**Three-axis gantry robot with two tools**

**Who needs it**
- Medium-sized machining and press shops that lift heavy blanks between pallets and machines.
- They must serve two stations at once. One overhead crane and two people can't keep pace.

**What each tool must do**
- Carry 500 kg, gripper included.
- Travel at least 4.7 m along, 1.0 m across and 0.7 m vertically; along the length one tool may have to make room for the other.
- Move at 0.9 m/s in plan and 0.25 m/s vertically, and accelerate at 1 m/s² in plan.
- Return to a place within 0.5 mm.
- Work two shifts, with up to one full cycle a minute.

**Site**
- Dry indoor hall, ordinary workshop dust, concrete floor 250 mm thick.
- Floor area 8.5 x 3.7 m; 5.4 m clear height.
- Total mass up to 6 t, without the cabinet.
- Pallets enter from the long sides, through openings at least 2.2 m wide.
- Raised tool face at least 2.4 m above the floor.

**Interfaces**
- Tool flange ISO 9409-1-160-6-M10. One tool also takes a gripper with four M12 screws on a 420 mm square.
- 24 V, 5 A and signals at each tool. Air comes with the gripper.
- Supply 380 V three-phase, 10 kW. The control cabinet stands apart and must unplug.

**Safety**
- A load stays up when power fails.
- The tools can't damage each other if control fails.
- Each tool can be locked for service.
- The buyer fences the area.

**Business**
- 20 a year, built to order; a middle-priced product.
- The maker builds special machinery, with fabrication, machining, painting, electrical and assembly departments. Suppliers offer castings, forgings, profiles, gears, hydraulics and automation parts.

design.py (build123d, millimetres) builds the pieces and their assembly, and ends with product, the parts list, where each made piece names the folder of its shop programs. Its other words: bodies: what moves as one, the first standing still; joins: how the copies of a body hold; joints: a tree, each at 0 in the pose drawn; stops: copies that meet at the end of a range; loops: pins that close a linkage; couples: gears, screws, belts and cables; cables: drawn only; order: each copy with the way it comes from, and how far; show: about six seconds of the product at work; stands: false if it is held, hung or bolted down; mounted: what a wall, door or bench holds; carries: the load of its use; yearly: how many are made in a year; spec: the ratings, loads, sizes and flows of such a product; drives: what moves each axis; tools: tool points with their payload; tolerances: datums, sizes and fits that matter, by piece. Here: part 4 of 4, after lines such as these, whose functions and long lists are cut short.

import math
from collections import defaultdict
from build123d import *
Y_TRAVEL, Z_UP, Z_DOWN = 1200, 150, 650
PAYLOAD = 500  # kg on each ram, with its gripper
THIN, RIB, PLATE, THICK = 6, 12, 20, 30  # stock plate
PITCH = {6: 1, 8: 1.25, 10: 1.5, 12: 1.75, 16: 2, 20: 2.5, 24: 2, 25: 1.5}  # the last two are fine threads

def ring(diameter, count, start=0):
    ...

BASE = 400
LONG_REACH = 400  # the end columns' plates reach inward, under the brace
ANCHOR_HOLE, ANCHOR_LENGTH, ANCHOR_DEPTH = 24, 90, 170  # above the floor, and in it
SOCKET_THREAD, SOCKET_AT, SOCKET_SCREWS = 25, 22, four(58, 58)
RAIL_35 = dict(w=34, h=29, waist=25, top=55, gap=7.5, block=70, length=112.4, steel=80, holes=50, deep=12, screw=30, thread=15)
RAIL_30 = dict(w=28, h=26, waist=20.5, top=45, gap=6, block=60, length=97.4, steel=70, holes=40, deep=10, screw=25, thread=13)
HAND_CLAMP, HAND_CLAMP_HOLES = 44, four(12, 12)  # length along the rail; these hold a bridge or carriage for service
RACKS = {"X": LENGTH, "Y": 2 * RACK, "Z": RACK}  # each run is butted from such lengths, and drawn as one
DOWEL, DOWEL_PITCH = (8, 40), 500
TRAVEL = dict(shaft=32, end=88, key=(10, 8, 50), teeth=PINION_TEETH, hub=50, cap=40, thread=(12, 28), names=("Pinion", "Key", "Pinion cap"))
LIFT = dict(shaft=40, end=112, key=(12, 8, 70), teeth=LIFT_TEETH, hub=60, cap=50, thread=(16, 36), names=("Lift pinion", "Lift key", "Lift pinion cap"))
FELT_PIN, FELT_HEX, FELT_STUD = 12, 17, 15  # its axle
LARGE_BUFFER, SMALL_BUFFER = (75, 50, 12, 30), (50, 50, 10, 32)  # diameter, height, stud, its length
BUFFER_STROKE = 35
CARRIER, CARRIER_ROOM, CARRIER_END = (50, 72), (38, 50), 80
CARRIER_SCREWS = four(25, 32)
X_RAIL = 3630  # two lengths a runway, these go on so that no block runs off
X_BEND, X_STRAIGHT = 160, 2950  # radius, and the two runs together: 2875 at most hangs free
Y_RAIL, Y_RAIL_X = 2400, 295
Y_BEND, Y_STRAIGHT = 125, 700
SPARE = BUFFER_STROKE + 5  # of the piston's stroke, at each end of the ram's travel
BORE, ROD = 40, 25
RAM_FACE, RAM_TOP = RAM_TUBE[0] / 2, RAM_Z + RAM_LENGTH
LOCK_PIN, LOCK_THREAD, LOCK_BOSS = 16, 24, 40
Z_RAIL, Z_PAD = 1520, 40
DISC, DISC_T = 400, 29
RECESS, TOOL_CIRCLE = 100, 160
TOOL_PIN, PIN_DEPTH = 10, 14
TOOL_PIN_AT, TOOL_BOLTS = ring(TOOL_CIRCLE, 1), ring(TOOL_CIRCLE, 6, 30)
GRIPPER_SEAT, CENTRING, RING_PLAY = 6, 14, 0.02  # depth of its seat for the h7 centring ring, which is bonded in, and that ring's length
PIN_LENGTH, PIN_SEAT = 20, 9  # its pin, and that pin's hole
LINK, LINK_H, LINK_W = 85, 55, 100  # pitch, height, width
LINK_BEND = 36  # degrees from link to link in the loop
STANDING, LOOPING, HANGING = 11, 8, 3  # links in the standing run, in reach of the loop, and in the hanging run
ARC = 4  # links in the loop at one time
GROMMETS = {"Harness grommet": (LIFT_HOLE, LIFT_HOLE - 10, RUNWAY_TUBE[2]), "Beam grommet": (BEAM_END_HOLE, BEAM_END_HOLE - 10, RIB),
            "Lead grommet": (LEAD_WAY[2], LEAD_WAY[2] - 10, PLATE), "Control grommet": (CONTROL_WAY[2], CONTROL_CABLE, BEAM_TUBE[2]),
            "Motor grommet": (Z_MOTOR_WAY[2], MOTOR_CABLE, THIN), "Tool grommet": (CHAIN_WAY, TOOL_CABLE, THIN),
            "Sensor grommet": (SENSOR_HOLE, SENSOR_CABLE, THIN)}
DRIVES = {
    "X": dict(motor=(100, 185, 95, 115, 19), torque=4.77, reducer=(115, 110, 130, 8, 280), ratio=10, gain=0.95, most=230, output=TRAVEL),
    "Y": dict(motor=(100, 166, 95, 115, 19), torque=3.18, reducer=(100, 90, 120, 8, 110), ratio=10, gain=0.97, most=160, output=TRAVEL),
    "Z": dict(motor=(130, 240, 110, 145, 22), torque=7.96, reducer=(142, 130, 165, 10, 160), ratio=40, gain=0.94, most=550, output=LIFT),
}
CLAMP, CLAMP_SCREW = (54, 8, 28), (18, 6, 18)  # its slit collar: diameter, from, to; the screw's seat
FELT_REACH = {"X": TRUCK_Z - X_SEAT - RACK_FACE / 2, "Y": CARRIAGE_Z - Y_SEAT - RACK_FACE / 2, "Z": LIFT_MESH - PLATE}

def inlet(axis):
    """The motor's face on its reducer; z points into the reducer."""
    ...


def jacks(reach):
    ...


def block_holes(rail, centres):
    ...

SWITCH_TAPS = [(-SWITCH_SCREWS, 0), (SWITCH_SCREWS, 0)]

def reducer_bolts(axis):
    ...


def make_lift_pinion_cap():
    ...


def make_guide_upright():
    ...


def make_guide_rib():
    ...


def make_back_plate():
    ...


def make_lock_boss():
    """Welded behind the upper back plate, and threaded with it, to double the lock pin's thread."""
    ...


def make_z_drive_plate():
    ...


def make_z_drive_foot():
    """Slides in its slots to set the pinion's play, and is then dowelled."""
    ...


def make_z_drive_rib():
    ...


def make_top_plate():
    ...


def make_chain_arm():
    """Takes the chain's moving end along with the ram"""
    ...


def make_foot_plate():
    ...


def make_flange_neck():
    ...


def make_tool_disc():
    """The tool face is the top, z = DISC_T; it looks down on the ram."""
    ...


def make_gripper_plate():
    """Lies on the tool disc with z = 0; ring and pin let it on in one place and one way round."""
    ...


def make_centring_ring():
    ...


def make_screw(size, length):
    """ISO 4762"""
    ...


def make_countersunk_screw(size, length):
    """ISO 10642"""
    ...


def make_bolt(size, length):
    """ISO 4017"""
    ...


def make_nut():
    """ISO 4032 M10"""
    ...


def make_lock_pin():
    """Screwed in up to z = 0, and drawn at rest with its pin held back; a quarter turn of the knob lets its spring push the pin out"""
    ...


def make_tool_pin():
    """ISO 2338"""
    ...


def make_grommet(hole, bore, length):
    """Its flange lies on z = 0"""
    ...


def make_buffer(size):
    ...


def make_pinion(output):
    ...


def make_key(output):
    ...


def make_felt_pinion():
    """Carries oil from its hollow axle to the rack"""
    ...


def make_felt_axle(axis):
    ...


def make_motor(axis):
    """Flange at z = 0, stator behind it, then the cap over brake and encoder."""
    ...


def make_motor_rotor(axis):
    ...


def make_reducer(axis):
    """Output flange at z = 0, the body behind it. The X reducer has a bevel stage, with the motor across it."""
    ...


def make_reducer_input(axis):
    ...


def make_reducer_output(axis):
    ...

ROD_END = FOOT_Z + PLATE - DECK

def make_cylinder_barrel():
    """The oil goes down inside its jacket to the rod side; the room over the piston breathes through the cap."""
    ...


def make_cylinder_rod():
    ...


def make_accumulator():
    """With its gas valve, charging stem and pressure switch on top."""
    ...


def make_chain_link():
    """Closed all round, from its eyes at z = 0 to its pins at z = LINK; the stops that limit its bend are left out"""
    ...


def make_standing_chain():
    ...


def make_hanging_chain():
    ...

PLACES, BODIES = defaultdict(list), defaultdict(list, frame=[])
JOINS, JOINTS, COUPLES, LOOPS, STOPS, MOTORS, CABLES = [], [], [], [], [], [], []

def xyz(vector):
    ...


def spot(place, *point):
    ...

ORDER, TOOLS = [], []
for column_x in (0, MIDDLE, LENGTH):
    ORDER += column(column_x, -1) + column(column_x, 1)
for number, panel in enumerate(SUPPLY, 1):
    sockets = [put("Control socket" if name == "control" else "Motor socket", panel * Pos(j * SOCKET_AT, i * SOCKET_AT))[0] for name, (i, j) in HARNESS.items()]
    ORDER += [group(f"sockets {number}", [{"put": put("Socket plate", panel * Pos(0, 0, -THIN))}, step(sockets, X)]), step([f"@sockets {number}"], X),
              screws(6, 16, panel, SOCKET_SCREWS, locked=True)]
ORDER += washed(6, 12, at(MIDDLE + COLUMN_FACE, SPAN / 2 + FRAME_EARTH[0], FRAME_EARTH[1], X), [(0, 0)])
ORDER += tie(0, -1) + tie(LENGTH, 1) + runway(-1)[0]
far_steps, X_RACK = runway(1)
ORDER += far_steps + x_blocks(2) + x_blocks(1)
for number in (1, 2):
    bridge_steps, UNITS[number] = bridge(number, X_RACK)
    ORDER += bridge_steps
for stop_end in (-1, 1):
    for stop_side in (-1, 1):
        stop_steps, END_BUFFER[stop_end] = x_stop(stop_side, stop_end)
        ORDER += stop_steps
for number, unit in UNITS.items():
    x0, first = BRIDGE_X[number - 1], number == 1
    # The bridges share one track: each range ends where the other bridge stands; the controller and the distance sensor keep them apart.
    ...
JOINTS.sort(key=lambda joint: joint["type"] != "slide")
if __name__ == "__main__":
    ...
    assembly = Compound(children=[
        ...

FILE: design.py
        *[place * piece for piece in [make_guide_upright()] for place in PLACES["Guide upright"]],  # Guide upright
        *[place * piece for piece in [make_guide_rib()] for place in PLACES["Guide rib"]],  # Guide rib
        *[place * piece for piece in [make_back_plate()] for place in PLACES["Back plate"]],  # Back plate
        *[place * piece for piece in [make_lock_boss()] for place in PLACES["Lock boss"]],  # Lock boss
        *[place * piece for piece in [make_lock_pin()] for place in PLACES["Lock pin"]],  # Lock pin
        *[place * piece for piece in [make_z_drive_foot()] for place in PLACES["Z drive foot"]],  # Z drive foot
        *[place * piece for piece in [make_z_drive_plate()] for place in PLACES["Z drive plate"]],  # Z drive plate
        *[place * piece for piece in [make_z_drive_rib()] for place in PLACES["Z drive rib"]],  # Z drive rib
        *[place * piece for piece in [make_reducer("Z")] for place in PLACES["Z reducer"]],  # Z reducer
        *[place * piece for piece in [make_reducer_output("Z")] for place in PLACES["Z reducer output"]],  # Z reducer output
        *[place * piece for piece in [make_reducer_input("Z")] for place in PLACES["Z reducer input"]],  # Z reducer input
        *[place * piece for piece in [make_motor("Z")] for place in PLACES["Z servo motor"]],  # Z servo motor
        *[place * piece for piece in [make_motor_rotor("Z")] for place in PLACES["Z servo rotor"]],  # Z servo rotor
        *[place * piece for piece in [make_pinion(LIFT)] for place in PLACES["Lift pinion"]],  # Lift pinion
        *[place * piece for piece in [make_key(LIFT)] for place in PLACES["Lift key"]],  # Lift key
        *[place * piece for piece in [make_lift_pinion_cap()] for place in PLACES["Lift pinion cap"]],  # Lift pinion cap
        *[place * piece for piece in [make_felt_axle("Z")] for place in PLACES["Z felt axle"]],  # Z felt axle
        *[place * piece for piece in [make_felt_pinion()] for place in PLACES["Z felt pinion"]],  # Z felt pinion
        *[place * piece for piece in [make_buffer(SMALL_BUFFER)] for place in PLACES["Small buffer"]],  # Small buffer
        *[place * piece for piece in [make_chain_arm()] for place in PLACES["Chain arm"]],  # Chain arm
        *[place * piece for piece in [make_tool_disc()] for place in PLACES["Tool disc"]],  # Tool disc
        *[place * piece for piece in [make_foot_plate()] for place in PLACES["Foot plate"]],  # Foot plate
        *[place * piece for piece in [make_flange_neck()] for place in PLACES["Flange neck"]],  # Flange neck
        *[place * piece for piece in [make_top_plate()] for place in PLACES["Top plate"]],  # Top plate
        *[place * piece for piece in [make_nut()] for place in PLACES["Nut"]],  # Nut
        *[place * piece for piece in [make_grommet(*GROMMETS["Lead grommet"])] for place in PLACES["Lead grommet"]],  # Lead grommet
        *[place * piece for piece in [make_gripper_plate()] for place in PLACES["Gripper plate"]],  # Gripper plate
        *[place * piece for piece in [make_centring_ring()] for place in PLACES["Centring ring"]],  # Centring ring
        *[place * piece for piece in [make_tool_pin()] for place in PLACES["Tool pin"]],  # Tool pin
        *[place * piece for piece in [make_cylinder_barrel()] for place in PLACES["Balance cylinder"]],  # Balance cylinder
        *[place * piece for piece in [make_cylinder_rod()] for place in PLACES["Balance rod"]],  # Balance rod
        *[place * piece for piece in [make_accumulator()] for place in PLACES["Accumulator"]],  # Accumulator
        *[place * piece for piece in [make_standing_chain()] for place in PLACES["Standing chain"]],  # Standing chain
        *[place * piece for piece in [make_chain_link()] for place in PLACES["Chain link"]],  # Chain link
        *[place * piece for piece in [make_hanging_chain()] for place in PLACES["Hanging chain"]],  # Hanging chain
        *[place * piece for piece in [make_bolt(16, 30)] for place in PLACES["Bolt M16x30"]],  # Bolt M16x30
        *[place * piece for piece in [make_bolt(16, 30)] for place in PLACES["Bolt M16x30, thread lock"]],  # Bolt M16x30, thread lock
        *[place * piece for piece in [make_bolt(20, 40)] for place in PLACES["Bolt M20x40"]],  # Bolt M20x40
        *[place * piece for piece in [make_bolt(20, 100)] for place in PLACES["Bolt M20x100"]],  # Bolt M20x100
        *[place * piece for piece in [make_countersunk_screw(10, 30)] for place in PLACES["Countersunk screw M10x30, thread lock"]],  # Countersunk screw M10x30, thread lock
        *[place * piece for piece in [make_countersunk_screw(12, 30)] for place in PLACES["Countersunk screw M12x30, thread lock"]],  # Countersunk screw M12x30, thread lock
        *[place * piece for piece in [make_screw(6, 12)] for place in PLACES["Screw M6x12, thread lock"]],  # Screw M6x12, thread lock
        *[place * piece for piece in [make_screw(6, 16)] for place in PLACES["Screw M6x16, thread lock"]],  # Screw M6x16, thread lock
        *[place * piece for piece in [make_screw(6, 20)] for place in PLACES["Screw M6x20, thread lock"]],  # Screw M6x20, thread lock
        *[place * piece for piece in [make_screw(6, 40)] for place in PLACES["Screw M6x40, thread lock"]],  # Screw M6x40, thread lock
        *[place * piece for piece in [make_screw(6, 45)] for place in PLACES["Screw M6x45, thread lock"]],  # Screw M6x45, thread lock
        *[place * piece for piece in [make_screw(8, 20)] for place in PLACES["Screw M8x20, thread lock"]],  # Screw M8x20, thread lock
        *[place * piece for piece in [make_screw(8, 25)] for place in PLACES["Screw M8x25"]],  # Screw M8x25
        *[place * piece for piece in [make_screw(8, 25)] for place in PLACES["Screw M8x25, thread lock"]],  # Screw M8x25, thread lock
        *[place * piece for piece in [make_screw(8, 30)] for place in PLACES["Screw M8x30"]],  # Screw M8x30
        *[place * piece for piece in [make_screw(8, 35)] for place in PLACES["Screw M8x35, thread lock"]],  # Screw M8x35, thread lock
        *[place * piece for piece in [make_screw(8, 40)] for place in PLACES["Screw M8x40, thread lock"]],  # Screw M8x40, thread lock
        *[place * piece for piece in [make_screw(8, 55)] for place in PLACES["Screw M8x55, thread lock"]],  # Screw M8x55, thread lock
        *[place * piece for piece in [make_screw(10, 30)] for place in PLACES["Screw M10x30, thread lock"]],  # Screw M10x30, thread lock
        *[place * piece for piece in [make_screw(10, 35)] for place in PLACES["Screw M10x35, thread lock"]],  # Screw M10x35, thread lock
        *[place * piece for piece in [make_screw(12, 30)] for place in PLACES["Screw M12x30, thread lock"]],  # Screw M12x30, thread lock
        *[place * piece for piece in [make_screw(12, 40)] for place in PLACES["Screw M12x40, thread lock"]],  # Screw M12x40, thread lock
        *[place * piece for piece in [make_screw(12, 180)] for place in PLACES["Screw M12x180, thread lock"]],  # Screw M12x180, thread lock
        *[place * piece for piece in [make_screw(16, 60)] for place in PLACES["Screw M16x60, thread lock"]],  # Screw M16x60, thread lock
    ])


# ================================================================ the product
GREY, DARK, BLACK, YELLOW = "#85888a paint", "#58595d paint", "#2e2e30 paint", "#f2f200 paint"
MADE = {
    GREY: ["Floor plate", "Long floor plate", "Base plate", "Long base plate", "Column tube", "Supply column tube", "Socket plate", "Foot gusset", "Cap gusset",
           "Cap plate", "Brace", "Tie pad", "Tie tube", "Tie flange", "Tie cap", "Long runway tube", "Short runway tube", "Long far runway tube",
           "Short far runway tube", "Saddle", "Outer gusset", "Inner gusset",
           "Runway end plate", "Rest pad", "X rail pad", "X rack pad", "X stop plate", "X tray", "Flag", "Slow flag", "Truck plate",
           "Bridge beam", "Cross beam", "Beam end plate", "Beam gusset", "Long X arm", "Short X arm", "Y rail pad", "Y rack pad", "Near Y rack pad",
           "Y tray", "Y arm", "Back plate", "Lock boss", "Bumper arm", "Top plate", "Chain arm", "Foot plate"],
    DARK: ["Ram tube", "Ram flange", "Z rail pad", "Z rack pad"],
    BLACK: ["Y stop", "Stop rib", "Guide plate", "Guide foot", "Guide upright", "Guide rib", "Z drive plate", "Z drive foot", "Z drive rib"],
    YELLOW: ["Carriage plate", "X drive plate"],
    "blackened steel": ["Block spacer", "Clamp spacer", "Y hanger", "Y drive plate", "Tool disc", "Pinion cap", "Lift pinion cap", "Striker"],
    "aluminium": ["Flange neck", "Gripper plate", "Centring ring"],
}
PIECES = {name: {"folder": name.lower().replace(" ", "_"), "finish": finish,
                 "material": "aluminium 6061-T6" if finish == "aluminium" else "mild steel S235"} for finish, names in MADE.items() for name in names}
PIECES["X stop plate"]["material"] = "structural steel S355"


def bought(name, sold_as, material, finish, grams, threads=()):
    PIECES[name] = {"bought": sold_as, "material": material, "finish": finish, "grams": round(grams), **({"threads": list(threads)} if threads else {})}


def thread(size, start, end, male=False, pitch=None):
    return {"male": male, "d": size, "pitch": pitch or PITCH[size], "from": xyz(start), "to": xyz(end)}


def tapped(size, points, top, depth):
    return [thread(size, (*p, top), (*p, top - depth)) for p in points]


STANDARDS = {"Screw": "ISO4762", "Bolt": "ISO4017", "Countersunk screw": "ISO10642", "Washer": "ISO7089"}  # screws and bolts are class 8.8
for piece_name in PLACES:
    kind, _, size_name = piece_name.split(",")[0].rpartition(" ")
    if kind in STANDARDS:
        PIECES[piece_name] = {"bought": f"{STANDARDS[kind]} {size_name}"}
for piece_name, plate_reach in (("Base plate", BASE / 2), ("Long base plate", LONG_REACH)):
    PIECES[piece_name]["threads"] = tapped(20, jacks(plate_reach), PLATE, PLATE)
bought("Washer M6", "thick washer DIN 7349 for M6, 6.4 x 17 x 3", "steel", "zinc steel", 5)
PIECES["Nut"] = {"bought": "ISO4032 M10", "finish": "blackened steel"}
bought("Anchor", f"resin anchor M20, class 8.8, zinc plated, with its capsule, set {ANCHOR_DEPTH} deep in the concrete", "steel", "zinc steel", 220,
       [thread(20, (0, 0, 0), (0, 0, -ANCHOR_LENGTH), True)])
PIECES["Lock nut"] = {"bought": "ISO4035 M20"}
bought("Flange nut", "serrated flange nut M20, class 8, zinc plated, DIN 6923", "steel", "zinc steel", 85, tapped(20, [(0, 0)], 20, 20))
bought("Dowel", f"drawable dowel pin ISO 8735, {DOWEL[0]} m6 x {DOWEL[1]}, hardened", "bearing steel", "ground steel", 15)
PIECES["Tool pin"] = {"bought": f"ISO2338 {TOOL_PIN}x{PIN_LENGTH}"}
bought("Lock pin", f"safety lock pin {LOCK_PIN}, hardened, stroke 20, in an M{LOCK_THREAD} x 2 body with rest position, 40 kN in shear", "steel", "blackened steel", 330,
       [thread(LOCK_THREAD, (0, 0, 0), (0, 0, -2 * RIB), True)])
for piece_name, (hole, bore, length) in GROMMETS.items():
    bought(piece_name, f"cable grommet for a {hole} hole, bore {bore}, {length} deep", "rubber NBR", "black rubber", (hole**2 - bore**2) * (length + 4) / 1000)
# A loaded bridge brings 880 J at full speed, to four buffers; a loaded carriage 600 J, to two; a loaded ram 130 J.
for piece_name, size, joules, kilonewtons, grams in (("Large buffer", LARGE_BUFFER, 450, 30, 300), ("Small buffer", SMALL_BUFFER, 200, 13, 130)):
    bought(piece_name, f"cellular polyurethane buffer {size[0]} x {size[1]} with M{size[2]} stud, {joules} J and {kilonewtons} kN at {BUFFER_STROKE} stroke",
           "polyurethane", "#7a3410 plastic", grams,
           [thread(size[2], (0, 0, 0), (0, 0, -size[3]), True)])
for axis_name, rail_size, size, length, per_metre, grams in (("X", RAIL_35, 35, X_RAIL, 6.3, 1450), ("Y", RAIL_30, 30, Y_RAIL, 4.47, 880), ("Z", RAIL_30, 30, Z_RAIL, 4.47, 880)):
    sold = f"profile rail and carriage {size}, standard, {length} long, {49.5 if size == 35 else 38.7} kN"
    bought(f"{axis_name} rail", sold, "bearing steel", "blackened steel", per_metre * length)
    bought(f"{axis_name} block", sold, "bearing steel", "blackened steel", grams, tapped(8, block_holes(rail_size, [(0, 0)]), rail_size["top"], rail_size["deep"]))
for axis_name, rail_size, size, grams in (("X", RAIL_35, 35, 1300), ("Y", RAIL_30, 30, 1000)):
    bought(f"{axis_name} clamp", f"hand clamp for profile rail {size}, with ratchet lever, holds 2 kN", "steel", "blackened steel", grams,
           tapped(8, HAND_CLAMP_HOLES, rail_size["top"], rail_size["deep"]))
for axis_name, length in RACKS.items():
    bought(f"{axis_name} rack", f"helical rack, module 3, 29 x 29, hardened and ground, a run of {length}", "steel C45", "blackened steel", 5.6 * length)
for sizes, gear_grams, key_grams in ((TRAVEL, 800, 30), (LIFT, 1400, 51)):
    bought(sizes["names"][0], f"helical pinion, module 3, {sizes['teeth']} teeth, bore {sizes['shaft']} with keyway, case-hardened and ground",
           "case-hardening steel 16MnCr5", "ground steel", gear_grams)
    bought(sizes["names"][1], "parallel key DIN6885 A {} x {} x {}, steel C45".format(*sizes["key"]), "steel C45", "bright steel", key_grams)
for axis_name, motor_name, motor_kg, gear_name, gear_kg, gear_finish in (
        ("X", "high inertia, 1.5 kW 4.77 N m, spring brake 8 N m 24 V,", 5.6, "right-angle planetary reducer 115, 10 to 1, 230 N m, 7 kN radial", 14, "#aeb0c8 paint"),
        ("Y", "high inertia, 1 kW 3.18 N m, spring brake 8 N m 24 V,", 4.6, "planetary reducer 100, 10 to 1, 160 N m, 6 kN radial", 6, "#aeb0c8 paint"),
        ("Z", "2.5 kW 7.96 N m, spring brake 12 N m 24 V,", 12, "two-stage planetary reducer 142, 40 to 1, 550 N m, 16 kN radial", 16, "#b4b4ba paint")):
    sizes = DRIVES[axis_name]
    sold = f"AC servo motor {sizes['motor'][0]} square, {motor_name} 3000 rpm 400 V with absolute encoder"
    bought(f"{axis_name} servo motor", sold, "aluminium", "#8c8ea0 paint" if axis_name == "X" else "#3c3c40 paint", 750 * motor_kg)
    bought(f"{axis_name} servo rotor", sold, "steel", "steel", 250 * motor_kg)
    bought(f"{axis_name} reducer", gear_name, "aluminium", gear_finish, 800 * gear_kg,
           tapped(sizes["reducer"][3], reducer_bolts(axis_name), 0, 20)
           + [thread(8, spot(inlet(axis_name), *p, 0), spot(inlet(axis_name), *p, 18)) for p in ring(sizes["motor"][3], 4, 45)])
    bought(f"{axis_name} reducer output", gear_name, "steel", "ground steel", 1100 if axis_name == "Y" else 1800,
           tapped(sizes["output"]["thread"][0], [(0, 0)], sizes["output"]["end"] - 1, sizes["output"]["thread"][1]))
    bought(f"{axis_name} reducer input", gear_name, "steel", "steel", 500,
           [thread(6, (CLAMP_SCREW[0], -1, CLAMP_SCREW[2]), (CLAMP_SCREW[0], -19, CLAMP_SCREW[2]))])
    sold = f"felt lubricating pinion, module 3, 16 teeth, on an M10 axle {FELT_REACH[axis_name]:g} long with thread lock"
    bought(f"{axis_name} felt axle", sold, "steel", "zinc steel", 110, [thread(10, (0, 0, 0), (0, 0, -FELT_STUD), True)])
    bought(f"{axis_name} felt pinion", sold, "felt", "#c8b890 felt", 20)
sold = (f"hydraulic balance cylinder {BORE}/{ROD} x {Z_UP + Z_DOWN + 2 * SPARE}, flange mount, jacket feed, breather, hose-burst valve set to 20 l/min and lockable shut-off valve, "
        "4.6 kN pull at 60 bar")
bought("Balance cylinder", sold, "steel", "#b6b6d0 paint", 15000)
bought("Balance rod", sold, "steel", "chrome", 5000, [thread(20, (0, 0, ROD_END), (0, 0, ROD_END - PLATE - 26), True)])
bought("Accumulator", "nitrogen accumulator 10 l, 60 bar, with gas valve, 80 bar relief, drain valve and pressure switch", "steel", "#9c989c paint", 32000)
for piece_name, links in (("Standing chain", STANDING + 1), ("Chain link", 1), ("Hanging chain", HANGING + 1)):
    bought(piece_name, "energy chain 55 x 100, pitch 85, with end brackets", "PA6-GF30", "#8497d6 plastic", 150 * links)
for axis_name, radius, straight in (("X", X_BEND, X_STRAIGHT), ("Y", Y_BEND, Y_STRAIGHT)):
    length = round(straight + math.pi * radius, -2)
    sold = f"energy chain {CARRIER[0]} x {CARRIER[1]}, radius {radius}, {length:g} long, self-supporting to 3 m, with end brackets and strain relief"
    for chain_side in ("fixed", "moving"):
        bought(f"{axis_name} chain, {chain_side} end", sold, "PA6-GF30", "#2e2e30 plastic", 230, tapped(6, CARRIER_SCREWS, 16, 16))
for piece_name, sold, grams in (("Limit switch", "inductive limit switch with three heads, range 6 mm, 24 V PNP, M12 plug", 450),
                                ("Travel switch", "inductive safety limit switch with two heads, range 6 mm, 24 V, M12 plug", 520),
                                ("Distance sensor", "laser distance sensor for collision avoidance, 0.2 to 8 m, 24 V, safety outputs, M12 plug", 350),
                                ("Reflector", "reflector 70 x 70 on a mounting block", 230)):
    bought(piece_name, sold, "aluminium", "#3c3c40 paint", grams, tapped(6, SWITCH_TAPS, 0, 18))
bought("Bridge box", "junction box 110 x 140 x 70 with fused terminals 24 V 16 A, safe remote I/O and cable glands, IP65", "aluminium", GREY, 1200)
bought("Carriage box", "junction box 190 x 160 x 80 with fused terminals 24 V 16 A, safe remote I/O and cable glands, IP65", "aluminium", GREY, 2200)
bought("Oil pump", "lubrication pump 24 V 7 W with two outlets and a 125 ml cartridge", "PA6-GF30", GREY, 600)
for piece_name, sold in (("Motor socket", "hybrid panel socket M23 for one servo motor, keyed, screened, 630 V 30 A, with brake and encoder contacts"),
                         ("Control socket", "hybrid panel socket M23, keyed, screened, 24 V 20 A and field bus")):
    bought(piece_name, sold + ", M25 thread", "brass", "nickel", 130, [thread(SOCKET_THREAD, (0, 0, 0), (0, 0, -16), True)])
bought("Tool socket", "panel socket M20, keyed, 12 poles 24 V 8 A", "brass", "nickel", 80, [thread(20, (0, 0, 0), (0, 0, -16), True, 1.5)])


def lift(n, links):
    first = LOOPING - ARC
    bends = {f"chain {n} link {k + 1}": LINK_BEND * ((first - links <= k <= LOOPING - links) - (k >= first)) for k in range(LOOPING) if k not in (first - 1, first + 1)}
    return {f"z{n}": -2 * LINK * links, **bends}


def both(links):
    return {**lift(1, links), **lift(2, links)}


DOWN, UP = ([{"move": both(k), "seconds": 0.4, "steady": True} for k in order] for order in ((1, 2, 3), (2, 1, 0)))
SHOW = DOWN + UP + [{"move": {"x1": -4400, "x2": -2900, "y1": 1100, "y2": 650}, "seconds": 4}] + DOWN

product = {
    "name": "Three-axis gantry robot with two bridges",
    "yearly": 20,
    "pieces": PIECES,
    "bodies": dict(BODIES),
    "joins": JOINS,
    "joints": JOINTS,
    # Each stop names one of the buffers that meet there; the controller's limits lie 10 short of them.
    "stops": STOPS,
    "loops": LOOPS,
    "couples": COUPLES,
    "drives": MOTORS,
    "tools": TOOLS,
    # The cabinet, with its PLC, six drives and stop circuit, stands apart; four keyed sockets on the far middle column serve each bridge.
    # Rails: 380 V three-phase, 10 kW (19 A) through the cabinet's isolator and 25 A breaker to the drives, each with a breaker of its own;
    #   24 V, fused 4 A, for switches, sensor, pumps and remote I/O; 24 V, fused 6 A, for each tool; 24 V, fused 6 A, for the six brakes.
    # Earth runs in every motor and control cable, and the frame, each bridge and each carriage have an earth screw.
    # Each motor has a socket and one screened, unbroken chain cable of its own: 4 x 1.5 mm2 (16 A), a brake pair and an encoder pair.
    # X motor, 1.5 kW, 3 A, 9 A peak, its encoder and its brake (0.7 A, the drive's brake output): a 10 A drive.
    # Y motor, 1 kW, 2 A, 6 A peak, its encoder and its brake (0.7 A): a 10 A drive.
    # Z motor, 2.5 kW, 5 A, its encoder and its brake (0.8 A): a 16 A drive, limited to 9 A, which is the reducer's 550 N m.
    # Control cable, socket to bridge box and on to the carriage box: two 24 V pairs and earth (1.5 mm2), and a screened field bus.
    # X travel switch, distance sensor and the truck's oil pump: the remote I/O in the bridge box.
    # Y travel switch, Z limit switch, pressure switch, the carriage's oil pump and the tool socket: the remote I/O in the carriage box.
    # The stop circuit watches the braking ramp in each slow zone and between the bridges, and stops the axes if it isn't kept.
    # Without power the brakes stop X within 340 and Y within 230 from full speed.
    # The axes are open, with their pinions 2.9 m up or more: the robot works inside a fence with interlocked doors, left out like the cabinet.
    # The stop buttons, on the cabinet and the fence, brake the axes, close the brakes and then open the drives' two contactors.
    "cables": CABLES,
    "order": ORDER,
    "show": SHOW,
    "carries": [{"on": [tool["on"]], "newtons": round(9.81 * PAYLOAD)} for tool in TOOLS],
    "tolerances": {
        "Tool disc": {"general": "ISO 2768-mK", "datums": [[DISC / 2 - 10, 0, DISC_T], [0, 0, DISC_T / 2]],
                      "features": [{"at": [0, 0, DISC_T / 2], "size": "H7"}, {"at": [*TOOL_PIN_AT[0], DISC_T - PIN_DEPTH / 2], "size": "H7", "position": 0.1}]},
        "Foot plate": {"general": "ISO 2768-mK", "datums": [[0, RAM_FACE + 10, 0], [0, 0, PLATE / 2]], "features": [{"at": [0, 0, PLATE / 2], "size": "H7"}]},
        "Gripper plate": {"general": "ISO 2768-mK", "datums": [[0, DISC / 2 - 10, 0], [0, 0, GRIPPER_SEAT / 2]],
                          "features": [{"at": [0, 0, GRIPPER_SEAT / 2], "size": "H7"}, {"at": [*TOOL_PIN_AT[0], PIN_SEAT / 2], "size": "H7", "position": 0.1}]},
        "together": [["Guide foot", "Carriage plate"], ["Z drive foot", "Carriage plate"], ["Y hanger", "Carriage plate"], ["Y drive plate", "Y hanger"],
                     ["Foot plate", "Ram flange"], ["Tool disc", "Flange neck"]]},
    "stands": False,
    # The floor holds the anchors; the floor plates only lie on it, clamped by the anchors' nuts and grouted
    "mounted": [f"Anchor-{k + 1}" for k in range(len(PLACES["Anchor"]))] + [f"{name}-{k + 1}" for name in ("Floor plate", "Long floor plate") for k in range(len(PLACES[name]))],
    "spec": {"grams": 4_500_000, "volts": 380, "watts": 10_000, "mates": [[tool["on"], f"PCD {TOOL_CIRCLE}"] for tool in TOOLS]},
}
